**Background**

We make drive components on our own lines, with our own tooling. Builders of packaging and handling machines ask us for a small AC servo motor for belt-driven axes. It must start and stop quickly, and run from our existing drive. We expect to make 10,000 a year. Longer, stronger versions will follow, and as much tooling as possible should serve them too.

**Goals**

- 1.58 N m continuous, 3.61 N m peak, 5000 rpm and 0.77 kW.
- Rotor inertia of at most 0.00006 kg m², and cogging under 1 % of the continuous torque.
- Belt pull at the middle of the shaft extension: 350 N at 5000 rpm, 600 N at 1000 rpm. Bearing life of 20,000 h.
- The position feedback can be exchanged without drawing the rotor.
- Works cost of at most 160 euros, feedback included.

**Constraints**

- Drive: 460 V three-phase; 2.4 A continuous and 7.1 A peak, as amplitudes. It reads single-turn sine/cosine feedback, 1024 periods, on 9 V, and a contact that opens when the winding is too hot.
- Mounting to IEC 60072-1, FF100: pilot 80 j6, four 7 mm holes on a 100 mm circle. Shaft 16 k6, ending 40 mm from the mounting face, with a 5 mm keyway and an M5 end thread.
- Existing cables, one for power and one for feedback, end in size 16 bayonet plugs, 32 mm across. They arrive from the shaft end, parallel to the shaft.
- Room: 140 mm behind the mounting face, 100 mm wide, 95 mm above the shaft axis. Mass up to 3 kg.
- No fan; bolted to a metal plate; air up to 40 °C; storage down to -30 °C; some machine oil.
- IP51 with the shaft horizontal. Some customers will add a shaft seal, so leave room for one.
- It must pass the voltage test of IEC 60034-1.

---

**Getting 1.58 N m out of 2.4 A**

The drive fixes the winding. 1.58 N m from 2.4 A is 0.66 N m/A. With eight poles, torque per ampere is 1.5 × 4 × flux linkage, so I need 0.11 Wb. At 5000 rpm that gives 4 × 524 × 0.11 × 1.73 = 400 V peak between lines. A 460 V supply rectifies to about 650 V, so the drive keeps control at full speed.

The inertia limit settles the rotor. I take 38 mm diameter and 25.4 mm of stack. Eight magnets of 6.7 g at a radius of 17 mm make 15 kg mm², and the whole rotor comes to about 47, against the limit of 60. A 48 mm rotor would make the same torque in 16 mm of stack. But the inertia of core and magnets, about 30, would grow with the diameter squared to 48, and the total would pass 60.

The magnets are neodymium loaves, 11 mm wide and 3.75 mm thick, bonded to the flats of a sintered core under a glass-fibre band. Each pulls outward with 0.0067 × 0.017 × 524² = 31 N at full speed, which is little for the band. Their crown has a 10 mm radius, so the gap opens toward each pole's edges. That keeps the cogging down, to an estimated 0.01 N m.

For the stator I weigh a one-piece ring against twelve separate teeth. A winding needle has to pass through the slots of a one-piece ring and leaves a lane without copper. Separate teeth are wound from outside, so the slot opening can shrink to about 1.7 mm. Each tooth takes 142 turns of 0.5 mm wire: 27.9 mm² of copper in 47 mm² of room, or 59 %. With four coils of 1.1 ohm in series in each phase, the winding loses 1.5 × 2.4² × 4.4 = 38 W cold and about 53 W at 120 °C.

The sheets are 0.5 mm electrical steel. A 0.35 mm grade would lose less at 333 Hz, but needs about 72 strokes a tooth instead of 50, and the cost aim decides against it.

**Holding a ring of loose teeth in aluminium**

Without a fan, 53 W from roughly 0.055 m² at 12 W/m²K means a rise of 80 K. With no help from the machine's plate, the housing reaches 120 °C. The iron's loss at speed comes on top, and the plate must carry that; the loss and the size of plate it needs have yet to be worked out. I design the stator's fit for 120 °C.

The teeth hook into each other with round-headed tongues, and the closed ring is shrunk into the housing. The ring is 0.15 mm over the 80 mm seat, so at least 0.12 mm at the top of H7. Aluminium outgrows steel by 0.0009 mm a kelvin here, which takes 0.09 mm at 120 °C and leaves 0.03 mm. Even that grips with some 50 N m, against a peak of 3.61. But the stamped ring's own tolerance comes off the 0.03 mm too, so it must be set, and the fit recalculated with it, before release. For fitting, the housing is heated to 175 °C and opens by 0.29 mm. The price comes in the cold: at -30 °C I estimate 185 MPa at the housing's worst place, and 6063-T6 is only sure to hold 170 MPa before it yields. The housing is therefore 6082-T6, good for at least 250 MPa, which is harder to extrude and may cost more.

The housing is an extrusion, sawn and bored. A die-cast one would need draft over 73 mm and a new die for every length; the extrusion is simply cut longer. Iron castings would be stiffer. But housing, ends, hood and cover weigh 0.86 kg in aluminium and would weigh about 2.3 kg in iron, which breaks the mass limit.

Four M4 × 85 screws run from the front flange through the housing into the rear shield. One set holds all three and spares eight tapped holes in the housing. The housing's corners are cut back so that M6 mounting screws fit behind the flange, with 1.6 mm beside a 10 mm head.

**Belt pull**

The pull acts 20 mm in front of the mounting face, 33.4 mm ahead of the front bearing's middle. The bearings are 64.1 mm apart. The front one therefore carries 1.52 times the pull: 532 N at 5000 rpm, 913 N at 1000. A 6303, rated at about 13.5 kN, gives (13,500/532)³ million turns, or 54,000 h, and much the same in the slow case. Its 47 mm bore runs on forward and leaves a seat for a 17 × 47 × 7 seal. The rear 6202 carries 313 N at most.

At 600 N the 42CrMo4 shaft sees about 42 MPa of bending, at the 16.5 mm grinding relief under the front bearing's rear edge. Even tripled for the notch, that is 126 MPa, against some 350 that the steel bears in rotating bending.

The front bearing locates the shaft between a shoulder and a circlip. The rear one slides against a 60 N wave spring, because the housing outgrows the shaft.

**Feedback, plugs and 140 mm of length**

An encoder with a solid shaft and a coupling would add about 20 mm and end near 145 mm. I take one with a hollow taper shaft, which sits directly on the motor shaft. A 0.4 mm spring-steel flexure keeps its body from turning and gives way to run-out. Slots in its wings allow 5° each way for setting the commutation angle.

The two receptacles sit side by side in a hood on the rear shield, facing forward over the housing. One above the other, they would reach about 118 mm above the axis. At 37.4 mm apart and 64.8 mm high, 32 mm plugs have 5.4 mm between them and 4.3 mm above the flange.

**Insulation and wiring without loose leads**

The voltage test is 2 × 460 + 1000 = 1920 V. Each coil side is boxed in by two pieces of 0.25 mm PPSU film, and PPS caps cover the stack's ends. A ring-shaped board joins the 24 coil ends, where hand-tied leads would cost labour on every motor. Three thermostats in series, one on each phase, open at 140 °C. Epoxy, cast under vacuum, fills the rest and carries heat to the housing.

Two sockets stand on the board and reach through the rear shield, so no lead hangs from the stator when the shield goes on. Their plugs come down from the hood and are pushed in from behind. The earth lead ends on its own M4 screw in the shield. The earth pin stands 2.2 mm ahead of the power pins and mates first.

**Tooling and assembly**

Flange, shield, hood and cover are die cast in A380: 10,000 a year pays for the dies, and machining is kept to seats, joint faces, grooves, recesses, holes and threads. The cover needs no machining. The sheets leave a stacking die as finished teeth. The films are formed hot and the gaskets die cut.

The teeth are wound, slid together, soldered to the board, shrunk in and potted. The shield goes on behind. The rotor, already in the flange's bearing, enters from the front, and the body screws close the motor. Then come the hood with its wired receptacles, the plugs, the encoder and the cover.

To change the encoder, one takes off the cover, pulls its plug, and removes the wing screws and central screw. An M6 screw then forces it off the taper. The rotor stays where it is, but the commutation angle must be set again.

**Check against the brief**

- Continuous torque: estimated at 1.6 N m hot, a thin margin; to be tested, with the temperature rise. Peak torque and output: to be tested.
- Speed: the voltage suffices, by calculation; to be tested.
- Inertia: met, 0.000047 kg m². Cogging: estimated at 0.6 %; to be tested.
- Bearing life: met for fatigue by calculation, 54,000 h against 20,000. Grease life halves with about every 15 K above 70 °C, so the bearings need a high-temperature grease, not specified yet; its life is to be calculated and tested.
- Encoder exchange: met. The encoder's heat limit is still open: it must be bought for 120 °C, or kept cooler.
- Drive signals, mounting, shaft and plugs: met. The shaft's 16 mm seat is 37 mm long, because the step up to the seal's 17 mm begins 3 mm in front of the mounting face. The two upper mounting screws lie in front of the shield's pad, so they need a short key in 73 mm of room.
- Room: met, 124.7 mm long (limit 140), 89 mm wide (100), and 82.1 mm above the axis over the hood's screw head (95). Mass: met; the pieces add up to 2.55 kg, and I book 2.7, of 3 allowed.
- Storage at -30 °C: the housing's stress, estimated at 185 MPa, stays below the 250 MPa at which 6082-T6 may yield; to be tested, with the fit's grip at 120 °C afterwards.
- IP51: to be tested. Without the optional seal, only the bearing's own seals guard the shaft, and with the shaft upward water would stand in the empty seat. At 120 °C the nitrile O-rings, gaskets and bearing seals are at the edge of their range, and must change to FKM unless the plate proves to keep them cooler. Either rubber resists machine oil.
- Voltage test: to be tested.
- Cost: not costed, so the 160 euros aren't shown; prices are needed, the encoder's first. The castings, the 0.5 mm sheet, the board and the single set of body screws serve it.
- Longer versions: castings, sheets, caps and board stay. Core, magnets, films, shaft and screws change.

An inward push on the shaft beyond the spring's 60 N rests on the front bearing's fit alone. A belt brings none, but knocking a pulley on does, so the motor's instructions must have it drawn on by the M5 end thread. This stays open until a retaining ring on the shaft holds the inner ring from the front, or the buyer agrees to the instruction.

design.py (build123d, millimetres) builds the pieces and their assembly, and ends with product, the parts list, where each made piece names the folder of its shop programs. Its other words: bodies: what moves as one, the first standing still; joins: how the copies of a body hold; joints: a tree, each at 0 in the pose drawn; cables: drawn only; order: each copy with the way it comes from, and how far; show: about six seconds of the product at work; stands: false if it is held, hung or bolted down; mounted: what a wall, door or bench holds; yearly: how many are made in a year; spec: the ratings, loads, sizes and flows of such a product; drives: what moves each axis; tools: tool points with their payload; tolerances: datums, sizes and fits that matter, by piece. Part 1 of 3:

FILE: design.py
"""Low-inertia AC servo motor, 100 mm bolt circle, 1.58 N m, 5000 rpm, with encoder and bayonet receptacles.

Round pieces are drawn as seen from the rear: z runs along the axis toward the rear cover, y is up.
A depth is measured from the mounting face.
"""
import math
from functools import cache

from build123d import *


# Shop allowances
STOCK = 0.5  # machining stock on the castings
GATE_STOCK = 0.8  # stock on their parting faces, which takes the gate
DRAFT = 1.5  # outside, degrees
CORE_DRAFT = 2.5  # inside, degrees
LONG_DRAFT = 1  # on the deep walls of shield and hood
TRIM = 0.1  # what trimming leaves on films and on the gates of mouldings
LEAD_IN = 0.5
THREADS = {2.5: 0.45, 3: 0.5, 4: 0.7, 5: 0.8, 6: 1}  # pitch by diameter
MOUTH = 0.2  # countersink of a tapped hole
DRILL_POINT = 140
M3_CLEAR, M4_CLEAR = 3.4, 4.5

# Front flange
FLANGE, FLANGE_T, FLANGE_R = 89, 9.9, 5.5
AXIS_HEIGHT = FLANGE / 2
BOLT_CIRCLE, BOLT_HOLE = 100, 7  # IEC 72-1, FF100
PILOT_D, PILOT_H = 80, 2.8  # IEC 72-1, j6
HUB_R, HUB_SUNK = 26, 0.4
HUB_STEP_R, HUB_STEP_AT = 28.2, 1.4
POCKET_R, POCKET_FLOOR, POCKET_HALF_ANGLE, POCKET_DRAFT = 37, 17, 35.5, 2
POCKET_DEEP_ANGLE = 28.5  # below the hub's step the pockets stop short of the ejector bosses
EJECTOR_D, EJECTOR_SUNK, EJECTOR_BOSS_D, EJECTOR_CIRCLE, EJECTOR_ANGLE = 6, 0.3, 7.5, 68, 33
NOTCH_R, NOTCH_DEPTH, NOTCH_SLANT, NOTCH_BLEND = 4, 5.5, 47, 2.5
TIE_CIRCLE, TIE_ANGLE, TIE_LENGTH = 93.5, 60, 85  # the four M4 body screws
CUP_END, HUB_END, HUB_BACK_R, SHOULDER_D = 20, 23, 27.5, 41
SPOKE_CORE_W, SPOKE_CORE_R, SPOKE_CORE_ARC, SPOKE_CORE_DEPTH = 8, 33, 11, 19
RECESS_W, RECESS_DEPTH, RECESS_EYE_D, RECESS_EYE_R = 2.2, 3.4, 5.8, 45.4  # in the plate's back
SEAL_CORD, GROOVE_W, GROOVE_DEPTH, GROOVE_AT = 1.5, 2, 1.2, 2  # O-rings on both spigots

# Bearings: bore, outside, width, shoulder of the inner ring, shoulder of the outer ring, ball, number of balls
FRONT_BEARING, FRONT_BEARING_AT = (17, 47, 14, 26.2, 37.4, 8.7, 7), 6.4  # 6303
REAR_BEARING, REAR_BEARING_AT = (15, 35, 11, 21.4, 29, 6, 8), 72  # 6202
SEAL_T, SEAL_SUNK, RING_GAP, BALL_PLAY = 1, 0.3, 0.1, 0.02
CLIP_T, CLIP_GROOVE_D, CLIP_GROOVE_W = 1.75, 49.5, 1.85  # DIN 472, bore 47
CLIP_LUG, CLIP_B, CLIP_HOLE, CLIP_GAP, CLIP_TURN = 6, 4.4, 2.5, 10.5, 240
WAVE_OD, WAVE_ID, WAVE_T, WAVE_H = 34.6, 29, 0.4, 1.7  # 3 high when free, 60 N as fitted

# Stator housing
HOUSING, RELIEF, RELIEF_R, EDGE_R = 88.6, 28.5, 7.5, 2
FLUTE_FROM, FLUTE_TO, FLUTE_DEPTH = 10.5, 21, 1  # two flutes along each side
JOINT = 83  # depth of the joint with the rear shield
HOUSING_L = JOINT - FLANGE_T
FRONT_SPIGOT_D, STATOR_D, REAR_SPIGOT_D, SPIGOT_PLAY = 81, 80, 78, 0.03
FRONT_BORE_L, TIE_HOLE = 11, 4.8  # the screws' holes are drilled true to the finished bores

# Stator: twelve wound teeth
TEETH, STACK, STACK_AT, STATOR_TURN = 12, 25.4, 33.5, 90
TOOTH_STEP = -360 / TEETH  # the coils count clockwise
PHASES = "VUW"  # of the coils, and of the socket's ways: U, V, W turn the shaft clockwise as seen from its end, IEC 60034-8
SHEETS, SHEET_T = 50, 0.5  # the varnish makes up the rest of the stack
SHRINK_FIT, STATOR_BORE = 0.15, 39.2  # 0.12 at the top of H7; a housing at 120 C gives back 0.09
RING_CLOSES = SHRINK_FIT / 3  # as fitted, the ring of teeth yields a third of it, and the housing the rest; the sheets are placed so
TOOTH_W, TOOTH_ROOT, YOKE_AT, TIP_HALF, TIP_BACK, SHEET_R = 5.6, 22.6, 34.8, 4.1, 20.4, 0.4
TONGUE_R, TONGUE_AT, TONGUE_ROOT_R, TONGUE_PLAY, BACK_GROOVE_R = 1, 38, 0.25, 0.03, 0.8  # the tongue is wider than its neck, and hooks into the next tooth
PEG_D, PEG_AT, PEG_L, PEG_PLAY = 1.6, 36.6, 2.5, 0.1
LOCKS, LOCK_D, LOCK_H, LOCK_FIT = [(24, 0), (36.8, 5.5), (36.8, -5.5)], 1.5, 0.25, 0.02
LINER_T, LINER_R, LINER_PLAY, LINER_OVER, LINER_LIPS, LINER_DRAFT = 0.25, 0.25, 0.1, 2, (2.9, 5.7), 1.5
BARRIER_END, BARRIER_OVER = 21.4, 5  # a barrier covers each coil's side, laps the liner by 3, and parts the phases well into the end turns
CAP_R, CAP_HALF, CAP_BED, CAP_BED_R, CAP_INNER_AT, CAP_INNER_HALF, CAP_DRAFT = 38.6, 7.7, 2.5, 0.5, 21, 5, 0.75
CAP_INNER_H, CAP_OUTER_H = 6, 8.5
PIN_D, PIN_L, PIN_SUNK, PIN_FIT, PIN_AT, PIN_COLLAR = 1, 12.5, 5, 0.01, (36.4, 4.5), (2, 0.6)
COIL_GAP, COIL_WIRE, COIL_TURNS, COIL_OHMS, WRAP_H = 0.3, 0.5, 142, 1.1, 1.2
BOARD_OD, BOARD_ID, BOARD_T, BOARD_HOLE, BOARD_RISE = 77, 44, 1.6, 4.2, 13
BOARD_AT = STACK_AT + STACK + BOARD_RISE
PIN_R, PIN_ANGLE = math.hypot(*PIN_AT), math.degrees(math.atan2(PIN_AT[1], PIN_AT[0]))
PIN_HOLE = 1.4
RESIN_FRONT, RESIN_LEVEL = 9.5, 17  # from the stack's ends; the level lies over the board and its pins
MANDREL_STEP_D, MANDREL_STEP_AT = 43.2, 10.5  # the potting mandrel leaves room for the rear shield's hub
SWITCH_D, SWITCH_H, SWITCH_CAP_T, SWITCH_AT, SWITCH_TEETH = 8, 3, 0.5, 28, (9, 10, 11)  # one on a coil of each phase

# The stator's two sockets stand on the board and reach through the rear shield
PORT_R, PORT_W, PORT_H, PORT_WALL, PORT_DEPTH, PORT_KEY, PORT_TAIL = 29.2, 7, 16, 0.9, 8, 1.2, 3
PHASE_PORT, THERMAL_PORT = (3, 5, -23), (2, 3, 11)  # ways, pitch, angle on the board
PORT_PLUG_L, PORT_PLAY, DETENT, DETENT_W, DETENT_AT = 17, 0.1, 0.35, 3, 5
LATCH_L, LATCH_T, LATCH_GAP = 7.5, 0.8, 0.5  # each plug's detent stands on an arm that springs inward

# Shaft and rotor
SHAFT_D, SHAFT_OUT, SHAFT_STEP_AT, SHAFT_TURN = 16, 40, -3, -25  # IEC 72-1, k6
KEY_W, KEY_DEPTH, KEYWAY_L = 5, 3, 32  # DIN 6885, for a 5 x 5 key
END_THREAD, END_THREAD_L, END_CENTRE_D = 5, 12.5, 6  # thread as in DIN 332, behind a plain 60 degree centre
BEARING_FIT, CORE_FIT = 0.005, 0.03  # interference between ground seats, the middle of k5 under the bearings
COLLAR_D, CORE_BORE, BACK_D, NECK_D, NECK_AT = 23, 20, 19.5, 12, 90
UNDERCUT_W, UNDERCUT_DEPTH = 2, 0.25  # grinding reliefs
TAPER_D, TAPER_AT, TAPER_L, TAPER, TAPER_THREAD_L = 9.5, 92, 12, 0.1, 9  # 1:10 encoder seat
POLES, CORE_AF, RIB_H, MAGNET_W, MAGNET_D, ROTOR_D, BAND_ID = 8, 30, 0.8, 11, 37.5, 38, 36.2
MAGNET_CROWN_R = 10  # the gap opens toward each pole's edges, which keeps the cogging under 1 % of the rated torque

# Rear shield
SHIELD_L, PAD_HALF, PAD_TOP, LEDGE, LEDGE_FALL, NECK_R = 35.8, 36.8, 45.7, 28.4, 8.6, 3
WEB_AT, WEB_BACK, SHIELD_WALL, PAD_WALL, SPIGOT_L, SPIGOT_ID = 1.2, 4.2, 3, 5, 6, 72
REAR_HUB_D, REAR_HUB_L, REAR_HOLE_D, RIB_T, RIB_ANGLES = 42, 12, 27, 2.5, (30, 120, 180, 240, 300)
WINDOW_FRONT, WINDOW_WALL, WINDOW_R = 10, 4, 2  # the window's edges, from the hood's outline
WELL_THREAD_L, WELL_BOSS_H, FOOT_THREAD_L, FOOT_BOSS_H, FOOT_BOSS_FROM = 7.6, 10.2, 5.4, 7.7, 27.3  # the hood's threads are blind
TIE_THREAD_L, M3_THREAD_L, EARTH_THREAD_L, LEAD_D, LEAD_L = 8.7, 7.5, 8, 3.1, 9  # M4 threads have a cored lead
TIE_BOSS_D, TIE_BOSS_END, COVER_BOSS_D, LEDGE_CORE_D, LEDGE_CORE_L, LEDGE_CORE_AT = 7.4, 12.5, 6.4, 6, 13, (39.2, 21.3)
BOSS_H, BOSS_R, BOSS_D, BOSS_PAD_H, WING_THREAD_L, WELL_BOSS_W = 8, 32, 7.5, 1.5, 5.5, 6.5
EARTH_BOSS_H, EARTH_BOSS_D, EARTH_ANGLE, EARTH_HEADING = 15, 8.5, 28, 100
PORTAL_RADII, PORTAL_ANGLES, PORTAL_R = (24.6, 34.6), (44, 114), 1.5  # the web's opening for the stator's sockets

# Rear cover and gaskets: cover and hood seat metal on metal, with their gaskets in recesses
COVER_T, COVER_H, COVER_DOME_D, COVER_HOLLOW_D, COVER_HOLE, COVER_RIM = 3.1, 5.9, 81, 76, 3.6, 1
COVER_SCREWS = [(x * side, y) for x, y in ((32.7, 32), (24.4, -40.2)) for side in (1, -1)]
GASKET_T, GASKET_FITTED, GASKET_W, GASKET_PLAY = 1, 0.8, 3.2, 0.2  # 50 Shore A

# Connector hood: x across, y from its front face, z from its base
HOOD_AT, HOOD_HALF, HOOD_L, HOOD_H, HOOD_R, HOOD_WALL = 86.5, 35.6, 32, 35.4, 4, 3
HOOD_FLAT, HOOD_BACK_H, HOOD_CORNER, FOOT_T, FOOT_R, HOOD_LAND = 17, 20.8, 15.5, 3, 2, 1.5
HOOD_FRONT_T = 6.8  # holds the well screw and the receptacles' blind threads
WELL_SCREW, WELL_SCREW_L, SCREW_WELL_D, SCREW_WELL_DEPTH, WELL_NOTCH_W = (0, 4), 40, 7, 1.4, 5
FOOT_SCREWS = [(side * 30.3, 26.8) for side in (1, -1)]

# Receptacles: they mate as MIL-DTL-26482 shell size 16, on a flange that is larger than that standard's
SOCKET_X, SOCKET_Z, SOCKET_HOLE, SOCKET_THREAD_L = 18.7, 64.8, 22.6, 4.5
SOCKET_FLANGE, SOCKET_FLANGE_T, SOCKET_FLANGE_R, SOCKET_SCREWS = 32.4, 2.3, 3.4, 26.2
SOCKET_GASKET_T, SOCKET_GASKET_FITTED, SOCKET_RECESS_D, SOCKET_BACK = 0.5, 0.4, 28.6, 10.5  # the flange seats on bare metal round its gasket
SHELL_D, SHELL_BORE, SHELL_L, SHELL_FOOT_D, SHELL_FOOT_L = 25.4, 22, 13.5, 27.5, 1.5
SHELL_SKIRT_D = 24  # swaged into the metal flange, which earths the shell
SHELL_KEYS, SHELL_KEY_R = [(90, 3.2), (198, 1.6), (232, 1.6), (306, 1.6), (355, 1.6)], 11.9
BAYONET_D, BAYONET_R, BAYONET_BACK = 1.8, 14.3, 3
INSERT_FACE, POWER_INSERT_D, POWER_INSERT_L, POWER_WELL_D, SPARE_D, SPARE_R = 4, 20, 11, 6.6, 2.4, 8
POWER_PINS = [(x * 4, y * 4) for x, y in ((1, 1), (1, -1), (-1, -1), (-1, 1))]  # U, V, W, earth
POWER_PIN, EARTH_PIN, SIGNAL_PIN = (2.4, 3.6, 10.8), (2.4, 3.6, 13), (1.5, 3, 10.8)  # tip and body diameters, tip's height: the earth pin mates first
OUTER_RING, INNER_RING = 7.7, 4.2
CONTACT_COLLAR, CONTACT_COLLAR_AT, CONTACT_COLLAR_L = 0.3, -4, 1.2  # the insert holds each pin by it

# Encoder and flexure
ENCODER_D, ENCODER_L, ENCODER_SHAFT_D, ENCODER_SHAFT_L, ENCODER_DISH = 50, 27, 14, 24.5, (22, 2.5)
ENCODER_SCREW_R, ENCODER_THREAD_L = 19, 6
HEADER, PLUG, PLUG_AT, PLUG_FOOT = (12, 7.5, 4), (10, 5.5, 10), 18, 23
FORCING_THREAD, ENCODER_WASHER = 6, (4.3, 9, 0.8)  # an M6 screw pushes the encoder off its taper; ISO 7089 M4
FLEX_T, FLEX_HUB_D, FLEX_ID, FLEX_ARM_W, FLEX_LINK_W, FLEX_LINK_AT, FLEX_PAD, FLEX_R = 0.4, 28, 13, 6, 1.2, 21.4, 7, 0.5
WING_W, WING_FROM, WING_END, WING_NECK, WING_CORNER, WING_SLOT, FLEX_HOLE = 15, 26, 36, 8, 2, 5, 2.8
FLEX_AT = JOINT + BOSS_H
FLEX_WASHER, WING_WASHER = (3, 6, 1), (3.2, 9, 1)  # DIN 988 and DIN 7349; the first stands the flexure off the encoder, so that it gives both ways
ENCODER_AT = FLEX_AT + FLEX_T + FLEX_WASHER[2]

# Earthing
LUG_D, LUG_T, LUG_BARREL_D, LUG_NECK, LUG_L = 8, 0.75, 3.3, 7, 15
EARTH_WASHER = (4.3, 9, 0.5)  # DIN 137 M4
LOCK_WASHER, LOCK_TEETH = (3.2, 6, 0.4), 9  # DIN 6798 A M3

# Labels, left blank
LABEL_T, SERIAL_ANGLE, SERIAL_FROM, SERIAL_TO = 0.1, 42, -1.5, 15.5
PLATE_SIZE = (55, 19)


def polar(radius, angle):
    return radius * math.cos(math.radians(angle)), radius * math.sin(math.radians(angle))


def lean(length, angle):
    return length * math.tan(math.radians(angle))


def outline(points, plane=Plane.XY):
    """A closed outline through (x, y) or (x, y, corner radius)."""
    with BuildSketch(plane) as shape:
        Polygon(*[p[:2] for p in points], align=None)
        for x, y, radius in (p for p in points if len(p) == 3 and p[2]):
            fillet(shape.vertices().sort_by_distance((x, y, 0))[0], radius)
    return shape.sketch


def sharp(sketch, vertex):
    """Whether the sketch's outline has a corner at the vertex."""
    first, second = [edge.tangent_at(end) for edge in sketch.edges() for end in (0, 1) if (edge @ end - Vector(vertex)).length < 1e-4]
    return first.cross(second).length > 0.01


def half_section(*points):
    """The section of a round piece through (radius, z)."""
    return outline(points, Plane.XZ)


def tube_section(bore, outside, start, end):
    return half_section((bore / 2, start), (outside / 2, start), (outside / 2, end), (bore / 2, end))


def drill_depth(thread, length):
    return length + 2 * THREADS[thread]


def tapped_hole(thread, length, centre=None):
    """A blind thread from z = 0 down, with its countersink (or 60 degree centre) and its tap drill's point."""
    core, deep = (thread - THREADS[thread]) / 2, drill_depth(thread, length)
    mouth = [(centre / 2, 0), (thread / 2, -lean((centre - thread) / 2, 60))] if centre else [(thread / 2 + MOUTH, 0), (thread / 2, -MOUTH)]
    with BuildPart() as hole:
        revolve(half_section((0, 0), *mouth, (thread / 2, -length), (core, -length), (core, -deep), (0, -deep - lean(core, 90 - DRILL_POINT / 2))))
    return hole.part


# ---------------------------------------------------------------- front flange
TIES = [polar(TIE_CIRCLE / 2, TIE_ANGLE + 90 * k) for k in range(4)]
BOLTS = [polar(BOLT_CIRCLE / 2, 45 + 90 * k) for k in range(4)]
FRONT_BEARING_END = FRONT_BEARING_AT + FRONT_BEARING[2]


def spigot_groove(diameter, start):
    return tube_section(diameter - 2 * GROOVE_DEPTH, diameter + 1, start, start + GROOVE_W)


@cache
def spoke_core():  # the spokes between the pockets are cored from behind
    with BuildPart() as core:
        with BuildSketch(Plane.XY.offset(CUP_END)):
            SlotArc(CenterArc((0, 0), SPOKE_CORE_R, 45 - SPOKE_CORE_ARC / 2, SPOKE_CORE_ARC, mode=Mode.PRIVATE), SPOKE_CORE_W)
        extrude(amount=SPOKE_CORE_DEPTH, dir=(0, 0, -1), taper=CORE_DRAFT)
        fillet(core.edges().group_by(Axis.Z)[0], 1)
    return core.part


@cache
def front_flange_recess():  # under the housing's end, it keeps the plate's wall even
    back, root, draft = FLANGE_T + GATE_STOCK, FRONT_SPIGOT_D / 2 + STOCK + 0.1, lean(RECESS_DEPTH, CORE_DRAFT)
    with BuildPart() as recess:
        revolve(half_section((root, back), (root + draft, back - RECESS_DEPTH, 0.6), (root + RECESS_W - draft, back - RECESS_DEPTH, 0.6), (root + RECESS_W, back)))
        with Locations((0, 0, back)), PolarLocations(RECESS_EYE_R, 4, 90 - TIE_ANGLE):
            Cone(RECESS_EYE_D / 2 - 2 * draft, RECESS_EYE_D / 2, 2 * RECESS_DEPTH, align=(Align.CENTER, Align.CENTER, Align.MAX))
    return recess.part


@cache
def front_flange_casting():
    front, back, bore = -PILOT_H - STOCK, FLANGE_T + GATE_STOCK, FRONT_BEARING[1] / 2 - STOCK
    mouth = front - STOCK
    close = lean(POCKET_FLOOR - mouth, POCKET_DRAFT)
    with BuildPart() as pocket_core:
        revolve(half_section((HUB_R, mouth), (POCKET_R, mouth), (POCKET_R - close, POCKET_FLOOR, 1), (HUB_STEP_R + close, POCKET_FLOOR, 0.6), (HUB_STEP_R, HUB_STEP_AT, 0.6),
                             (HUB_R + close / 3, HUB_STEP_AT, 0.6)))
        with BuildSketch(Plane.XY.offset(mouth)):
            Polygon((0, 0), polar(FLANGE, 180 - POCKET_HALF_ANGLE), polar(FLANGE, 180 + POCKET_HALF_ANGLE), align=None)
        extrude(amount=CUP_END - mouth, taper=POCKET_DRAFT, mode=Mode.INTERSECT)
        for side in (1, -1):
            web = [polar(radius, 180 + side * angle) for radius, angle in ((HUB_R, POCKET_DEEP_ANGLE), (EJECTOR_CIRCLE / 2, POCKET_DEEP_ANGLE), (EJECTOR_CIRCLE / 2, 45), (HUB_R, 45))]
            extrude(outline(web[::side], Plane.XY.offset(HUB_STEP_AT - 0.8)), CUP_END, dir=(0, 0, 1), taper=-POCKET_DRAFT, mode=Mode.SUBTRACT)
        with Locations(*[Rot(0, 0, 180 + side * EJECTOR_ANGLE) * Pos(EJECTOR_CIRCLE / 2, 0, mouth) for side in (1, -1)]):
            Cone(EJECTOR_BOSS_D / 2, EJECTOR_BOSS_D / 2 + close, CUP_END - mouth, align=(Align.CENTER, Align.CENTER, Align.MIN), mode=Mode.SUBTRACT)
    # each screw notch is square to the edge on the corner's side, and slants on the other
    x, y = TIES[0]
    tip, top = y - NOTCH_R * math.tan(math.radians((90 + NOTCH_SLANT) / 2)), FLANGE / 2 + 2
    notch = [(x + NOTCH_R, tip, NOTCH_R), (x + NOTCH_R, top), (x + NOTCH_R - lean(top - tip, 90 - NOTCH_SLANT), top)]
    with BuildPart() as notch_core:
        extrude(outline(notch, Plane.XY.offset(-STOCK)), NOTCH_DEPTH + STOCK, dir=(0, 0, 1), taper=POCKET_DRAFT)
    with BuildPart() as casting:
        with BuildSketch(Plane.XY.offset(back)):
            RectangleRounded(FLANGE, FLANGE, FLANGE_R)
        extrude(amount=-back - STOCK, taper=DRAFT)
        with PolarLocations(0, 4):
            add(notch_core.part, mode=Mode.SUBTRACT)
        mouths = casting.edges().filter_by(lambda e: abs(e.length - NOTCH_DEPTH - STOCK) < 0.1 and max(abs(e.center().X), abs(e.center().Y)) > FLANGE / 2 - 0.5)
        fillet(mouths, NOTCH_BLEND)
        pilot, spigot = PILOT_D / 2 + STOCK, FRONT_SPIGOT_D / 2 + STOCK
        revolve(half_section((0, front), (pilot - 0.15, front), (pilot, -STOCK, 0.6), (pilot + 1.2, -STOCK), (spigot + 0.1, back), (spigot - 0.1, CUP_END), (HUB_BACK_R + 0.2, CUP_END, 1),
                             (HUB_BACK_R, HUB_END, 1), (0, HUB_END)))
        revolve(half_section((0, front), (bore + 0.25, front), (bore - 0.3, FRONT_BEARING_END - STOCK, 0.6), (SHOULDER_D / 2 - STOCK, FRONT_BEARING_END - STOCK),
                             (SHOULDER_D / 2 - STOCK - 0.2, HUB_END), (0, HUB_END)), mode=Mode.SUBTRACT)
        with PolarLocations(0, 4):
            add(pocket_core.part, mode=Mode.SUBTRACT)
        with Locations(*[(*polar(EJECTOR_CIRCLE / 2, 90 * k + side * EJECTOR_ANGLE), front) for k in range(4) for side in (1, -1)]):
            Cone(EJECTOR_D / 2 + 0.1, EJECTOR_D / 2, STOCK + EJECTOR_SUNK, align=(Align.CENTER, Align.CENTER, Align.MIN), mode=Mode.SUBTRACT)
        with PolarLocations(0, 4):
            add(spoke_core(), mode=Mode.SUBTRACT)
        add(front_flange_recess(), mode=Mode.SUBTRACT)
        with Locations(*[(x, y, back) for x, y in BOLTS]):  # cored for the drill
            Cone(BOLT_HOLE / 2 - 0.3, BOLT_HOLE / 2 - 0.3 - lean(back + STOCK, CORE_DRAFT), back + STOCK, align=(Align.CENTER, Align.CENTER, Align.MAX), mode=Mode.SUBTRACT)
    return casting.part


# turned contours, as (radius, z)
FLANGE_FACE = [(FRONT_BEARING[1] / 2, HUB_SUNK - PILOT_H), (HUB_R, HUB_SUNK - PILOT_H), (HUB_R + HUB_SUNK, -PILOT_H), (PILOT_D / 2 - LEAD_IN, -PILOT_H),
               (PILOT_D / 2, LEAD_IN - PILOT_H), (PILOT_D / 2, 0), (FLANGE, 0)]
FLANGE_BORE = [(FRONT_BEARING[1] / 2 + LEAD_IN, HUB_SUNK - PILOT_H), (FRONT_BEARING[1] / 2, HUB_SUNK - PILOT_H + LEAD_IN), (FRONT_BEARING[1] / 2, FRONT_BEARING_END),
               (SHOULDER_D / 2, FRONT_BEARING_END), (SHOULDER_D / 2, HUB_END)]
FRONT_SPIGOT = FRONT_SPIGOT_D - SPIGOT_PLAY
FLANGE_BACK = [(FRONT_SPIGOT / 2 - LEAD_IN, CUP_END), (FRONT_SPIGOT / 2, CUP_END - 2 * LEAD_IN), (FRONT_SPIGOT / 2, FLANGE_T), (FLANGE, FLANGE_T)]


def make_front_flange():
    with BuildPart() as flange:
        add(front_flange_casting())
        revolve(half_section((0, HUB_SUNK - PILOT_H), *FLANGE_FACE[1:], (FLANGE, -FLANGE_T), (0, -FLANGE_T)), mode=Mode.SUBTRACT)  # mounting face and pilot
        revolve(half_section((0, HUB_SUNK - PILOT_H), *FLANGE_BORE, (0, HUB_END)), mode=Mode.SUBTRACT)  # seats of shaft seal and bearing
        revolve(tube_section(FRONT_BEARING[1] - 1, CLIP_GROOVE_D, FRONT_BEARING_AT - CLIP_GROOVE_W, FRONT_BEARING_AT), mode=Mode.SUBTRACT)
        revolve(half_section(*FLANGE_BACK, (FLANGE, CUP_END)), mode=Mode.SUBTRACT)  # spigot
        revolve(spigot_groove(FRONT_SPIGOT_D, FLANGE_T + GROOVE_AT), mode=Mode.SUBTRACT)
        with Locations(*[(x, y, FLANGE_T) for x, y in BOLTS]):
            Hole(BOLT_HOLE / 2)
        with Locations(*[(x, y, FLANGE_T) for x, y in TIES]):
            Hole(M4_CLEAR / 2)
    return flange.part


# ---------------------------------------------------------------- stator housing
def housing_outline():
    side, floor = HOUSING / 2, HOUSING / 2 - FLUTE_DEPTH
    flute = [(side, FLUTE_FROM, EDGE_R / 2), (floor, FLUTE_FROM + FLUTE_DEPTH, EDGE_R / 2), (floor, FLUTE_TO - FLUTE_DEPTH, EDGE_R / 2), (side, FLUTE_TO, EDGE_R / 2)]
    quarter = [*flute, (side, RELIEF, EDGE_R), (RELIEF, RELIEF, RELIEF_R), (RELIEF, side, EDGE_R)]
    top = quarter + [(-x, y, r) for x, y, r in reversed(quarter)]
    return top + [(-x, -y, r) for x, y, r in top]


STATOR_SEAT = STACK_AT + STACK - FLANGE_T
HOUSING_BORE = [(FRONT_SPIGOT_D / 2 + LEAD_IN, 0), (FRONT_SPIGOT_D / 2, 2 * LEAD_IN), (FRONT_SPIGOT_D / 2, FRONT_BORE_L), (STATOR_D / 2, FRONT_BORE_L + 3 * LEAD_IN),
                (STATOR_D / 2, STATOR_SEAT), (REAR_SPIGOT_D / 2, STATOR_SEAT), (REAR_SPIGOT_D / 2, HOUSING_L - 2 * LEAD_IN), (REAR_SPIGOT_D / 2 + LEAD_IN, HOUSING_L)]


def make_stator_housing():
    with BuildPart() as housing:
        extrude(outline(housing_outline()), HOUSING_L, dir=(0, 0, 1))
        revolve(half_section((0, 0), *HOUSING_BORE, (0, HOUSING_L)), mode=Mode.SUBTRACT)
        with Locations(*[(x, y, HOUSING_L) for x, y in TIES]):
            Hole(TIE_HOLE / 2)
    return housing.part


# ---------------------------------------------------------------- rear shield, z = 0 at its joint face
def shield_outline(z, top=PAD_TOP):
    """The section at z: every wall has draft, and the ledges beside the pad fall toward the rear."""
    draft, ledge = lean(z, LONG_DRAFT), LEDGE - LEDGE_FALL * z / SHIELD_L
    half, relief, pad = HOUSING / 2 - draft, RELIEF - draft, PAD_HALF - draft
    side = [(relief, -half, EDGE_R), (relief, -relief, RELIEF_R), (half, -relief, EDGE_R), (half, ledge, NECK_R), (pad, ledge, NECK_R), (pad, top, 0)]
    return side + [(-x, y, r) for x, y, r in reversed(side)]


def well_outline(z):
    """The room for the encoder at z: the walls' inside, which thickens toward the web."""
    draft, top = lean(SHIELD_L, LONG_DRAFT) + lean(SHIELD_L - z, LONG_DRAFT), PAD_TOP - lean(SHIELD_L - z, LONG_DRAFT)
    half, relief, pad, ledge = [size - SHIELD_WALL - draft for size in (HOUSING / 2, RELIEF, PAD_HALF, LEDGE - LEDGE_FALL + 1)]
    side = [(relief, -half, 1.5), (relief, -relief, RELIEF_R + SHIELD_WALL), (half, -relief, 1.5), (half, ledge, 1.2), (pad, ledge, NECK_R + SHIELD_WALL), (pad, top - FOOT_BOSS_H, 1),
            (FOOT_BOSS_FROM, top - FOOT_BOSS_H, 1.5), (FOOT_BOSS_FROM - FOOT_BOSS_H + PAD_WALL, top - PAD_WALL, 1.5)]
    return side + [(-x, y, r) for x, y, r in reversed(side)]


def window_outline():
    """The opening under the hood, as (x, z)."""
    return [(x, HOOD_AT - JOINT + y, WINDOW_R) for x, y in hood_plan(WINDOW_WALL, WINDOW_FRONT)]


def pad_plane(height):
    """Looks down on the pad: x is the shield's x, y its z."""
    return Plane((0, height, 0), x_dir=(1, 0, 0), z_dir=(0, -1, 0))


FLEX_BOSSES, EARTH_BOSS = [polar(BOSS_R, a) for a in (0, 180)], polar(BOSS_R, EARTH_ANGLE)
HOOD_SCREWS = [(x, HOOD_AT - JOINT + y) for x, y in (WELL_SCREW, *FOOT_SCREWS)]


@cache
def encoder_well():
    end = SHIELD_L + STOCK
    with BuildPart() as well:
        loft([outline(well_outline(z), Plane.XY.offset(z)) for z in (WEB_BACK, end)], ruled=True)
        fillet(well.edges().group_by(Axis.Z)[0], 0.8)
        for angles, top in (((0, 180), BOSS_H), ((EARTH_ANGLE,), EARTH_BOSS_H)):  # ribs tie the free bosses to the walls
            with BuildSketch(Plane.XY.offset(WEB_BACK)):
                with Locations(*[Rot(0, 0, a) * Pos(BOSS_R, 0) for a in angles]):
                    Rectangle(HOUSING / 2 - BOSS_R, RIB_T + 0.5, align=(Align.MIN, Align.CENTER))
            extrude(amount=top - WEB_BACK - 2, taper=CORE_DRAFT, mode=Mode.SUBTRACT)
        for z, draft in ((WEB_BACK, 0.3), (HOOD_SCREWS[0][1] + WELL_BOSS_W / 2, 0)):  # boss for the well screw
            with BuildSketch(Plane.XY.offset(z)):
                with Locations((0, PAD_TOP)):
                    RectangleRounded(WELL_BOSS_W + 2 * draft, WELL_BOSS_H + draft, 1.5, align=(Align.CENTER, Align.MAX))
        loft(ruled=True, mode=Mode.SUBTRACT)
        for places, size, top, draft in ((COVER_SCREWS, COVER_BOSS_D, end, LONG_DRAFT), (TIES, TIE_BOSS_D, TIE_BOSS_END, CORE_DRAFT), (FLEX_BOSSES, BOSS_D, BOSS_H, CORE_DRAFT),
                                         ([EARTH_BOSS], EARTH_BOSS_D, EARTH_BOSS_H, CORE_DRAFT)):
            with Locations(*[(x, y, WEB_BACK) for x, y in places]):
                Cone(size / 2 + lean(top - WEB_BACK, draft), size / 2, top - WEB_BACK, align=(Align.CENTER, Align.CENTER, Align.MIN), mode=Mode.SUBTRACT)
    return well.part


@cache
def shield_window():
    with BuildPart() as window:
        extrude(outline(window_outline(), pad_plane(PAD_TOP + STOCK)), FOOT_BOSS_H + 2, dir=(0, -1, 0), taper=CORE_DRAFT)
        add(encoder_well(), mode=Mode.SUBTRACT)
    return window.part


@cache
def front_pins():
    """What the die cores from the joint face: leads for the body screws' threads, and the ledge that has no screw."""
    with BuildPart() as pins:
        for places, size, length in ((TIES, LEAD_D, LEAD_L), ([LEDGE_CORE_AT], LEDGE_CORE_D, LEDGE_CORE_L)):
            with Locations(*[(x, y, -GATE_STOCK) for x, y in places]):
                Cone(size / 2, 0.4 * size, length, align=(Align.CENTER, Align.CENTER, Align.MIN))
    return pins.part


def portal_section():
    (inner, outer), (start, end) = PORTAL_RADII, PORTAL_ANGLES
    with BuildSketch(Plane.XY.offset(WEB_BACK)) as portal:
        Circle(outer)
        Circle(inner, mode=Mode.SUBTRACT)
        Polygon((0, 0), polar(FLANGE, start), polar(FLANGE, end), align=None, mode=Mode.INTERSECT)
        fillet(portal.vertices(), PORTAL_R)
    return portal.sketch


SPRING_SEAT = REAR_BEARING_AT + REAR_BEARING[2] + WAVE_H - JOINT


@cache
def rear_shield_casting():
    front, end = -GATE_STOCK, SHIELD_L + STOCK
    spigot, hub, bore = REAR_SPIGOT_D / 2 + STOCK, REAR_HUB_D / 2, REAR_BEARING[1] / 2 - STOCK
    with BuildPart() as casting:
        loft([outline(shield_outline(z, PAD_TOP + STOCK), Plane.XY.offset(z)) for z in (front, end)], ruled=True)
        add(encoder_well(), mode=Mode.SUBTRACT)
        add(shield_window(), mode=Mode.SUBTRACT)
        revolve(half_section((0, front), (spigot + 0.1, front), (spigot - 0.1, -SPIGOT_L), (0, -SPIGOT_L)))
        revolve(half_section((0, -SPIGOT_L), (hub, -SPIGOT_L), (hub - lean(REAR_HUB_L - SPIGOT_L, CORE_DRAFT), -REAR_HUB_L, 0.8), (0, -REAR_HUB_L)))
        dish = lean(SPIGOT_L + WEB_AT, CORE_DRAFT)
        revolve(half_section((hub, -SPIGOT_L), (hub + dish, WEB_AT, 1), (SPIGOT_ID / 2 - dish, WEB_AT, 1), (SPIGOT_ID / 2, -SPIGOT_L)), mode=Mode.SUBTRACT)
        with BuildSketch(Plane.XY.offset(WEB_AT)):  # ribs from hub to spigot
            with Locations(*[Rot(0, 0, a) * Pos((hub + SPIGOT_ID / 2) / 2, 0) for a in RIB_ANGLES]):
                Rectangle(SPIGOT_ID / 2 - hub + 3, RIB_T)
        extrude(amount=-SPIGOT_L, taper=CORE_DRAFT)
        with BuildSketch(Plane.XY.offset(WEB_AT)):  # pads under the flexure's threads
            with PolarLocations(BOSS_R - BOSS_D / 2, 2):
                RectangleRounded(BOSS_D + 1.5, BOSS_D, 1.5, align=(Align.MIN, Align.CENTER))
        extrude(amount=-BOSS_PAD_H, taper=2 * CORE_DRAFT)
        revolve(half_section((0, -REAR_HUB_L), (bore + 0.2, -REAR_HUB_L), (bore - 0.3, SPRING_SEAT - STOCK, 0.6), (REAR_HOLE_D / 2 - STOCK, SPRING_SEAT - STOCK),
                             (REAR_HOLE_D / 2 - STOCK - 0.25, WEB_BACK), (0, WEB_BACK)), mode=Mode.SUBTRACT)
        add(front_pins(), mode=Mode.SUBTRACT)
        with Locations((*EARTH_BOSS, EARTH_BOSS_H)):
            Cone(0.4 * LEAD_D, LEAD_D / 2, LEAD_L, align=(Align.CENTER, Align.CENTER, Align.MAX), mode=Mode.SUBTRACT)
        extrude(portal_section(), WEB_BACK - WEB_AT, dir=(0, 0, -1), taper=CORE_DRAFT, mode=Mode.SUBTRACT)
    return casting.part


REAR_SPIGOT = REAR_SPIGOT_D - SPIGOT_PLAY
SHIELD_FACE = [(REAR_SPIGOT / 2 - LEAD_IN, -SPIGOT_L), (REAR_SPIGOT / 2, 2 * LEAD_IN - SPIGOT_L), (REAR_SPIGOT / 2, 0), (FLANGE, 0)]
REAR_SEAT_D = REAR_BEARING[1] + 0.02  # the outer ring slides
SHIELD_BORE = [(REAR_SEAT_D / 2 + LEAD_IN, -REAR_HUB_L), (REAR_SEAT_D / 2, LEAD_IN - REAR_HUB_L), (REAR_SEAT_D / 2, SPRING_SEAT), (REAR_HOLE_D / 2, SPRING_SEAT), (REAR_HOLE_D / 2, WEB_BACK)]


def make_rear_shield():
    with BuildPart() as shield:
        add(rear_shield_casting())
        split(bisect_by=Plane.XY.offset(SHIELD_L), keep=Keep.BOTTOM)  # cover face
        split(bisect_by=pad_plane(PAD_TOP), keep=Keep.TOP)  # hood pad
        revolve(half_section(*SHIELD_FACE, (FLANGE, -SPIGOT_L)), mode=Mode.SUBTRACT)
        revolve(spigot_groove(REAR_SPIGOT_D, -GROOVE_AT - GROOVE_W), mode=Mode.SUBTRACT)
        revolve(half_section((0, -REAR_HUB_L), *SHIELD_BORE, (0, WEB_BACK)), mode=Mode.SUBTRACT)
        with Locations(*[Pos(x, y) * Rot(180, 0, 0) for x, y in TIES]):
            add(tapped_hole(4, TIE_THREAD_L), mode=Mode.SUBTRACT)
        for places, top, length in ((COVER_SCREWS, SHIELD_L, M3_THREAD_L), (FLEX_BOSSES, BOSS_H, WING_THREAD_L)):
            with Locations(*[(x, y, top) for x, y in places]):
                add(tapped_hole(3, length), mode=Mode.SUBTRACT)
        for places, length in ((HOOD_SCREWS[:1], WELL_THREAD_L), (HOOD_SCREWS[1:], FOOT_THREAD_L)):
            with Locations(*[Pos(x, PAD_TOP, z) * Rot(-90, 0, 0) for x, z in places]):
                add(tapped_hole(3, length), mode=Mode.SUBTRACT)
        with Locations((*EARTH_BOSS, EARTH_BOSS_H)):
            add(tapped_hole(4, EARTH_THREAD_L), mode=Mode.SUBTRACT)
    return shield.part


def cover_outline(inset=0):
    return [(x - math.copysign(inset, x), y - math.copysign(inset, y), r or 1.5) for x, y, r in shield_outline(SHIELD_L)]


def inside_cover_rim(inset):
    with BuildSketch() as inside:
        add(outline(cover_outline()))
        offset(amount=-inset)
    return inside.sketch


def make_rear_cover():
    rise = COVER_H - COVER_T
    with BuildPart() as cover:
        loft([outline(cover_outline(lean(z, 2 * DRAFT)), Plane.XY.offset(z)) for z in (0, COVER_T)], ruled=True)
        revolve(half_section((0, COVER_T), (COVER_DOME_D / 2, COVER_T), (COVER_DOME_D / 2 - rise, COVER_H, 3), (0, COVER_H)))
        extrude(inside_cover_rim(COVER_RIM), GASKET_FITTED, dir=(0, 0, 1), mode=Mode.SUBTRACT)  # recess for the gasket
        revolve(half_section((0, GASKET_FITTED), (COVER_HOLLOW_D / 2, GASKET_FITTED), (COVER_HOLLOW_D / 2 - rise, GASKET_FITTED + rise, 1.5), (0, GASKET_FITTED + rise)), mode=Mode.SUBTRACT)
        with Locations(*COVER_SCREWS):
            Cone(COVER_HOLE / 2 + 0.15, COVER_HOLE / 2, COVER_T, align=(Align.CENTER, Align.CENTER, Align.MIN), mode=Mode.SUBTRACT)
    return cover.part


def make_cover_gasket():
    with BuildPart() as gasket:
        with BuildSketch():
            add(inside_cover_rim(COVER_RIM + GASKET_PLAY))
            add(outline(cover_outline(COVER_RIM + GASKET_PLAY + GASKET_W)), mode=Mode.SUBTRACT)
            with Locations(*COVER_SCREWS):
                Circle(M3_CLEAR / 2 + GASKET_W)
            add(inside_cover_rim(COVER_RIM + GASKET_PLAY), mode=Mode.INTERSECT)
            for x, y in COVER_SCREWS:  # it passes inside each screw
                with Locations(Pos(x, y) * Rot(0, 0, 90 - math.copysign(90 if y > 0 else 135, x))):
                    Circle(M3_CLEAR / 2, mode=Mode.SUBTRACT)
                    Rectangle(COVER_BOSS_D, M3_CLEAR, align=(Align.MIN, Align.CENTER), mode=Mode.SUBTRACT)
        extrude(amount=GASKET_T)
    return gasket.part


# ---------------------------------------------------------------- connector hood
def hood_plan(inset=0, front=0):
    corner = HOOD_CORNER - inset * (2 - math.sqrt(2))
    half, back = HOOD_HALF - inset, HOOD_L - inset
    return [(-half, front), (half, front), (half, back - corner), (half - corner, back), (corner - half, back), (-half, back - corner)]


def hood_form(radius):
    """The hood's outer body (radius HOOD_R) or the room in it: a flat top, a sloped back and two cut corners, with blended edges."""
    slope = math.atan2(HOOD_H - HOOD_BACK_H, HOOD_L - HOOD_FLAT)
    top, knee, low = HOOD_H - HOOD_R, HOOD_FLAT - HOOD_R * math.tan(slope / 2), -2 * HOOD_R
    with BuildPart() as form:
        extrude(outline(hood_plan(HOOD_R - lean(-low, LONG_DRAFT), low), Plane.XY.offset(low)), HOOD_H - low, dir=(0, 0, 1), taper=LONG_DRAFT)
        extrude(outline([(2 * low, low), (knee + (top - low) / math.tan(slope), low), (knee, top), (2 * low, top)], Plane.YZ), FLANGE, both=True, mode=Mode.INTERSECT)
        offset(amount=radius, kind=Kind.ARC)
    return form.part


def hood_front_wall():
    """What the front wall leaves free, in plan."""
    wall = HOOD_HALF - HOOD_WALL - 0.1
    return [(-wall, HOOD_FRONT_T, 1.5), (wall, HOOD_FRONT_T, 1.5), (wall, 2 * HOOD_L), (-wall, 2 * HOOD_L)]


SOCKETS = [(side * SOCKET_X, SOCKET_Z - PAD_TOP) for side in (-1, 1)]  # power, feedback
SOCKET_CORNERS = [(x * SOCKET_SCREWS / 2, y * SOCKET_SCREWS / 2) for x in (-1, 1) for y in (-1, 1)]
SOCKET_HOLES = [(x + dx, z + dz) for x, z in SOCKETS for dx, dz in SOCKET_CORNERS]


@cache
def hood_room():
    with BuildPart() as room:
        add(hood_form(HOOD_R - HOOD_WALL))
        extrude(outline(hood_front_wall(), Plane.XY.offset(-GATE_STOCK)), HOOD_H, dir=(0, 0, 1), taper=LONG_DRAFT, mode=Mode.INTERSECT)
    return room.part


@cache
def socket_bores():
    with BuildPart() as bores:
        with Locations(*[Pos(x, -STOCK, z) * Rot(-90, 0, 0) for x, z in SOCKETS]):
            Cone(SOCKET_HOLE / 2 + lean(HOOD_FRONT_T + 2, 2 * CORE_DRAFT), SOCKET_HOLE / 2, HOOD_FRONT_T + 2, align=(Align.CENTER, Align.CENTER, Align.MIN))
    return bores.part


@cache
def connector_hood_casting():
    with BuildPart() as casting:
        add(hood_form(HOOD_R))
        with BuildSketch(Plane.XY.offset(-GATE_STOCK)):
            with Locations((0, (HOOD_FLAT + HOOD_L) / 2 - FOOT_R)):
                RectangleRounded(2 * HOOD_HALF - 0.2, HOOD_L - HOOD_FLAT + 2 * FOOT_R - 0.2, FOOT_R)
        extrude(amount=FOOT_T + GATE_STOCK, taper=2 * DRAFT)  # feet in the cut corners
        split(bisect_by=Plane.XY.offset(-GATE_STOCK))
        split(bisect_by=Plane.XZ.offset(STOCK), keep=Keep.BOTTOM)
        add(hood_room(), mode=Mode.SUBTRACT)
        add(socket_bores(), mode=Mode.SUBTRACT)
        with BuildSketch(Plane.XY.offset(HOOD_H)):  # well for the middle screw, open to the front
            with Locations(WELL_SCREW):
                Circle(SCREW_WELL_D / 2)
                Rectangle(WELL_NOTCH_W, 2 * WELL_SCREW[1], align=(Align.CENTER, Align.MAX))
        extrude(amount=-SCREW_WELL_DEPTH, taper=2 * CORE_DRAFT, mode=Mode.SUBTRACT)
    return casting.part


def hood_recess(play=0):
    """The room for the gasket, in plan: the base keeps a land along its front, and one under each foot."""
    diagonal, front, back = HOOD_HALF + HOOD_L - HOOD_CORNER + STOCK - play * math.sqrt(2), HOOD_LAND + play, HOOD_L + HOOD_R
    return [(side * (diagonal - y), y) for side, y in ((-1, front), (1, front), (1, back), (-1, back))]


def make_connector_hood():
    with BuildPart() as hood:
        add(connector_hood_casting())
        split(bisect_by=Plane.XY)  # base
        split(bisect_by=Plane.XZ, keep=Keep.BOTTOM)  # face for the receptacles
        extrude(outline(hood_recess()), GASKET_FITTED, dir=(0, 0, 1), mode=Mode.SUBTRACT)
        with Locations(*[Pos(x, 0, z) * Rot(90, 0, 0) for x, z in SOCKETS]):
            Hole(SOCKET_RECESS_D / 2, SOCKET_GASKET_FITTED)
        with Locations(*[Pos(x, 0, z) * Rot(90, 0, 0) for x, z in SOCKET_HOLES]):
            add(tapped_hole(3, SOCKET_THREAD_L), mode=Mode.SUBTRACT)
        with Locations((*WELL_SCREW, HOOD_H)):
            Hole(M3_CLEAR / 2)
        with Locations(*[(x, y, FOOT_T) for x, y in FOOT_SCREWS]):
            Hole(M3_CLEAR / 2, FOOT_T)
    return hood.part


def make_hood_gasket():
    with BuildPart() as gasket:
        with BuildSketch():
            RectangleRounded(2 * HOOD_HALF, HOOD_L, FOOT_R / 2, align=(Align.CENTER, Align.MIN))
            add(outline(hood_recess(GASKET_PLAY)), mode=Mode.INTERSECT)
            add(outline([(x, y, WINDOW_R) for x, y in hood_plan(WINDOW_WALL, WINDOW_FRONT)]), mode=Mode.SUBTRACT)
            with Locations(WELL_SCREW):  # it passes behind the well screw
                Circle(M3_CLEAR / 2, mode=Mode.SUBTRACT)
                Rectangle(M3_CLEAR, WELL_SCREW[1], align=(Align.CENTER, Align.MAX), mode=Mode.SUBTRACT)
        extrude(amount=GASKET_T)
    return gasket.part


# ---------------------------------------------------------------- shaft and rotor
FRONT_SEAT_R, CORE_SEAT_R, REAR_SEAT_R = (FRONT_BEARING[0] + BEARING_FIT) / 2, (CORE_BORE + CORE_FIT) / 2, (REAR_BEARING[0] + BEARING_FIT) / 2
REAR_SEAT_END, SHAFT_END, TAPER_END_D = REAR_BEARING_AT + REAR_BEARING[2] + 1, TAPER_AT + TAPER_L, TAPER_D - TAPER * TAPER_L

CORE_SEAT_END = STACK_AT + STACK + 1
UNDERCUTS = [(FRONT_SEAT_R, FRONT_BEARING_END - UNDERCUT_W), (CORE_SEAT_R, STACK_AT), (REAR_SEAT_R, REAR_BEARING_AT)]


def shaft_contour(grind=0):
    """Front half and rear half, each from its end to the collar; grind is the stock left on the seats."""
    out, front, core, rear = SHAFT_D / 2 + grind, FRONT_SEAT_R + grind, CORE_SEAT_R + grind, REAR_SEAT_R + grind
    tip, taper = TAPER_END_D / 2 + TAPER * LEAD_IN / 2, TAPER_D / 2 + grind
    return ([(SHAFT_D / 2 - LEAD_IN, -SHAFT_OUT), (out, LEAD_IN + grind - SHAFT_OUT), (out, SHAFT_STEP_AT), (front, SHAFT_STEP_AT + 1), (front, FRONT_BEARING_END),
             (COLLAR_D / 2 - LEAD_IN, FRONT_BEARING_END), (COLLAR_D / 2, FRONT_BEARING_END + LEAD_IN)],
            [(tip - LEAD_IN, SHAFT_END), (tip + grind, SHAFT_END - LEAD_IN - grind), (taper, TAPER_AT), (taper, NECK_AT - grind), (NECK_D / 2, NECK_AT - (NECK_D - TAPER_D) / 2),
             (NECK_D / 2, REAR_SEAT_END), (REAR_SEAT_R - LEAD_IN, REAR_SEAT_END), (rear, REAR_SEAT_END - LEAD_IN - grind), (rear, REAR_BEARING_AT),
             (BACK_D / 2 - LEAD_IN, REAR_BEARING_AT), (BACK_D / 2, REAR_BEARING_AT - LEAD_IN), (BACK_D / 2, CORE_SEAT_END + 1),
             (core, CORE_SEAT_END - grind / (CORE_SEAT_R - BACK_D / 2)), (core, STACK_AT), (COLLAR_D / 2 - LEAD_IN, STACK_AT), (COLLAR_D / 2, STACK_AT - LEAD_IN)])


def make_shaft():
    front, rear = shaft_contour()
    with BuildPart() as shaft:
        revolve(half_section((0, -SHAFT_OUT), *front, *reversed(rear), (0, SHAFT_END)))
        for radius, start in UNDERCUTS:
            revolve(tube_section(2 * (radius - UNDERCUT_DEPTH), 2 * radius + 0.5, start, start + UNDERCUT_W), mode=Mode.SUBTRACT)
        with BuildSketch(Plane.XZ.offset(KEY_DEPTH - SHAFT_D / 2)):
            with Locations((0, -SHAFT_OUT)):
                SlotOverall(2 * KEYWAY_L, KEY_W, rotation=90)
        extrude(amount=-KEY_DEPTH, mode=Mode.SUBTRACT)
        with Locations(Pos(0, 0, -SHAFT_OUT) * Rot(180, 0, 0)):
            add(tapped_hole(END_THREAD, END_THREAD_L, END_CENTRE_D), mode=Mode.SUBTRACT)
        with Locations((0, 0, SHAFT_END)):
            add(tapped_hole(4, TAPER_THREAD_L, END_CENTRE_D - 1), mode=Mode.SUBTRACT)  # for the encoder's screw
    return shaft.part


def core_section():
    """Eight flats for the magnets, with a locating rib on each corner."""
    seat, half = CORE_AF / 2, MAGNET_W / 2 + 0.1
    with BuildSketch() as section:
        RegularPolygon(seat + RIB_H, POLES, major_radius=False)
        fillet(section.vertices(), 1.5)
        with PolarLocations(seat, POLES, 180 / POLES):
            Trapezoid(2 * (half + lean(2 * RIB_H, 15)), 2 * RIB_H, 75, rotation=90, align=(Align.CENTER, Align.MAX), mode=Mode.SUBTRACT)
    return section.sketch


CORE_HOLE = [(CORE_BORE / 2 + LEAD_IN, 0), (CORE_BORE / 2, LEAD_IN), (CORE_BORE / 2, STACK)]


def make_rotor_core():
    with BuildPart() as core:
        extrude(core_section(), STACK, dir=(0, 0, 1))
        revolve(half_section((0, 0), *CORE_HOLE, (0, STACK)), mode=Mode.SUBTRACT)
    return core.part


@cache
def make_magnet():
    with BuildPart() as magnet:
        with BuildSketch():
            with Locations((MAGNET_D / 2 - MAGNET_CROWN_R, 0)):
                Circle(MAGNET_CROWN_R)
            with Locations((CORE_AF / 2, 0)):
                Rectangle(MAGNET_W, MAGNET_W, align=(Align.MIN, Align.CENTER), mode=Mode.INTERSECT)
        extrude(amount=STACK)
    return magnet.part


def make_magnet_band():
    with BuildPart() as band:
        revolve(tube_section(BAND_ID, ROTOR_D, 0, STACK))
        with PolarLocations(0, POLES, 180 / POLES):  # its resin fills the valleys between the crowns
            add(make_magnet(), mode=Mode.SUBTRACT)
    return band.part


# ---------------------------------------------------------------- stator: a tooth lies along +x
SECTOR = 180 / TEETH
TOOTH_TIP = [(STATOR_BORE / 2 - 2, TIP_HALF), (TIP_BACK, TIP_HALF + 0.3, SHEET_R), (TOOTH_ROOT, TOOTH_W / 2, SHEET_R)]


def both_flanks(flank):
    return [(p[0], -p[1], *p[2:]) for p in flank] + flank[::-1]


def tongue(play):
    """A round head on a neck; it stands on y = 0."""
    head, root = TONGUE_R - play, TONGUE_ROOT_R + play
    reach = math.sqrt((head + root) ** 2 - (TONGUE_R - root) ** 2)
    touch = (reach * head / (head + root), TONGUE_R - (TONGUE_R - root) * head / (head + root))
    with BuildSketch() as shape:
        Polygon(*[(side * x, y) for side in (1, -1) for x, y in [(reach, -0.1), (reach, root), touch][::side]], align=None)
        with Locations((reach, root), (-reach, root)):
            Circle(root, mode=Mode.SUBTRACT)
        with Locations((0, TONGUE_R)):
            Circle(head)
    return shape.sketch


@cache
def tooth_section():
    outside = (STATOR_D + SHRINK_FIT) / 2
    flank = [*TOOTH_TIP, (YOKE_AT, TOOTH_W / 2, SHEET_R), (YOKE_AT, lean(YOKE_AT, SECTOR)), polar(outside + 3, SECTOR)]
    with BuildSketch() as tooth:
        add(outline(both_flanks(flank)))
        Circle(outside, mode=Mode.INTERSECT)
        Circle(STATOR_BORE / 2, mode=Mode.SUBTRACT)
        with Locations(Rot(0, 0, SECTOR) * Pos(TONGUE_AT, 0)):
            add(tongue(TONGUE_PLAY))
        with Locations(Rot(0, 0, -SECTOR) * Pos(TONGUE_AT, 0)):
            add(tongue(0), mode=Mode.SUBTRACT)
        with Locations((outside, 0)):
            Circle(BACK_GROOVE_R, mode=Mode.SUBTRACT)
        with Locations((PEG_AT, 0)):
            Circle(PEG_D / 2, mode=Mode.SUBTRACT)
    return tooth.sketch


def make_tooth_lamination():
    with BuildPart() as sheet:
        extrude(tooth_section(), SHEET_T, dir=(0, 0, 1))
        with Locations(*LOCKS):  # half-sheared interlocks: each peg sits in the next sheet's pit
            Cylinder((LOCK_D + LOCK_FIT) / 2, SHEET_T + LOCK_H, align=(Align.CENTER, Align.CENTER, Align.MIN))
            Cylinder(LOCK_D / 2, LOCK_H, align=(Align.CENTER, Align.CENTER, Align.MIN), mode=Mode.SUBTRACT)
    return sheet.part


def make_end_lamination():
    """Every fiftieth sheet has holes and no pegs, so that the stacks leave the die one by one."""
    with BuildPart() as sheet:
        extrude(tooth_section(), SHEET_T, dir=(0, 0, 1))
        with Locations(*LOCKS):
            Hole(LOCK_D / 2)
    return sheet.part


@cache
def make_end_cap():
    with BuildPart() as cap:
        with BuildSketch():  # outer wall, on the yoke
            Circle(CAP_R)
            with Locations((YOKE_AT, 0)):
                Rectangle(CAP_R, 2 * CAP_HALF, align=(Align.MIN, Align.CENTER), mode=Mode.INTERSECT)
        extrude(amount=CAP_OUTER_H, taper=CAP_DRAFT)
        with BuildSketch():  # inner wall, on the tip
            with Locations(((CAP_INNER_AT + TOOTH_ROOT) / 2, 0)):
                Rectangle(TOOTH_ROOT - CAP_INNER_AT, 2 * CAP_INNER_HALF)
        extrude(amount=CAP_INNER_H, taper=CAP_DRAFT)
        bed = [(-TOOTH_W / 2, 0), (TOOTH_W / 2, 0), (TOOTH_W / 2 - 0.04, CAP_BED, CAP_BED_R), (0.04 - TOOTH_W / 2, CAP_BED, CAP_BED_R)]
        extrude(outline(bed, Plane.YZ.offset(TOOTH_ROOT - 0.5)), YOKE_AT - TOOTH_ROOT + 1, dir=(1, 0, 0))  # bed for the end turns
        with Locations((PEG_AT, 0)):
            Cone((PEG_D - PEG_PLAY) / 2 - 0.1, (PEG_D - PEG_PLAY) / 2, PEG_L, align=(Align.CENTER, Align.CENTER, Align.MAX))
        with Locations(*[(PIN_AT[0], side * PIN_AT[1], CAP_OUTER_H) for side in (1, -1)]):
            Hole((PIN_D - PIN_FIT) / 2, PIN_SUNK)
    return cap.part


LINER_SPAN = (TOOTH_ROOT + LINER_PLAY, YOKE_AT - LINER_PLAY - LINER_T)  # the barrier's foot lies behind the outer lip
COIL_SPAN = (LINER_SPAN[0] + LINER_T + lean(LINER_LIPS[0], LINER_DRAFT), LINER_SPAN[1] - LINER_T - lean(LINER_LIPS[1], LINER_DRAFT))


def coil_side(x):
    return lean(x, SECTOR) - COIL_GAP


def coil_layers(x):
    """How thick the winding lies at x."""
    return coil_side(x) - TOOTH_W / 2 - LINER_T


def liner_face(inset=0):
    """The liner's outside, or a face so far inside it: its back lies on the tooth's flank, its lips lean toward tip and yoke."""
    (inner, outer), (start, end), flank, radius = LINER_LIPS, LINER_SPAN, TOOTH_W / 2, LINER_R + LINER_T - inset
    return [(start + inset, flank + inner), (start + inset + lean(inner - inset, LINER_DRAFT), flank + inset, radius),
            (end - inset - lean(outer - inset, LINER_DRAFT), flank + inset, radius), (end - inset, flank + outer)]


def make_slot_liner():
    """z = 0 is the middle of the stack."""
    with BuildPart() as liner:
        extrude(outline(liner_face() + liner_face(LINER_T)[::-1]), STACK / 2 + LINER_OVER, both=True)
    return liner.part


def barrier_face(outset=0):
    """The barrier's inside, or a face so far outside it: a leaf on the coil's side, and a foot between liner and yoke."""
    foot, lift = LINER_SPAN[1] + outset, outset / math.cos(math.radians(SECTOR))
    return [(BARRIER_END, coil_side(BARRIER_END) + lift), (foot, coil_side(foot) + lift, LINER_R + outset), (foot, coil_side(BARRIER_END))]


def make_phase_barrier():
    with BuildPart() as barrier:
        extrude(outline(barrier_face() + barrier_face(LINER_T)[::-1]), STACK / 2 + BARRIER_OVER, both=True)
    return barrier.part


@cache
def make_terminal_pin():
    with BuildPart() as pin:
        Cylinder(PIN_D / 2, PIN_L, align=(Align.CENTER, Align.CENTER, Align.MIN))
        with Locations((0, 0, PIN_SUNK + BOARD_RISE - CAP_OUTER_H)):  # the board lies on the collar
            Cylinder(PIN_COLLAR[0] / 2, PIN_COLLAR[1], align=(Align.CENTER, Align.CENTER, Align.MAX))
    return pin.part


@cache
def coil_form():
    """The coil's outside: it grows with the slot's width. z = 0 is the middle of the stack."""
    start, end = COIL_SPAN
    lead = PIN_AT[0] - end + 2 * COIL_WIRE
    with BuildPart() as form:
        for x, layers in ((start, coil_layers(start)), (end - COIL_WIRE, coil_layers(end - COIL_WIRE)), (end, coil_layers(end) - COIL_WIRE)):
            with BuildSketch(Plane.YZ.offset(x)):
                RectangleRounded(TOOTH_W + 2 * (LINER_T + layers), STACK + 2 * (CAP_BED + layers), layers + CAP_BED_R)
        loft(ruled=True)
        for side in (1, -1):  # start and finish, wrapped round their pins
            with Locations((PIN_AT[0], side * PIN_AT[1], STACK / 2 + CAP_OUTER_H)):
                Cylinder(PIN_D / 2 + COIL_WIRE, WRAP_H, align=(Align.CENTER, Align.CENTER, Align.MIN))
                with Locations((-lead, 0, WRAP_H)):
                    Cylinder(COIL_WIRE / 2, 2.5 * WRAP_H, align=(Align.CENTER, Align.CENTER, Align.MAX))
                with Locations((-lead / 2, 0, WRAP_H / 2)):
                    Cylinder(COIL_WIRE / 2 - 0.02, lead, rotation=(0, 90, 0))
    return form.part
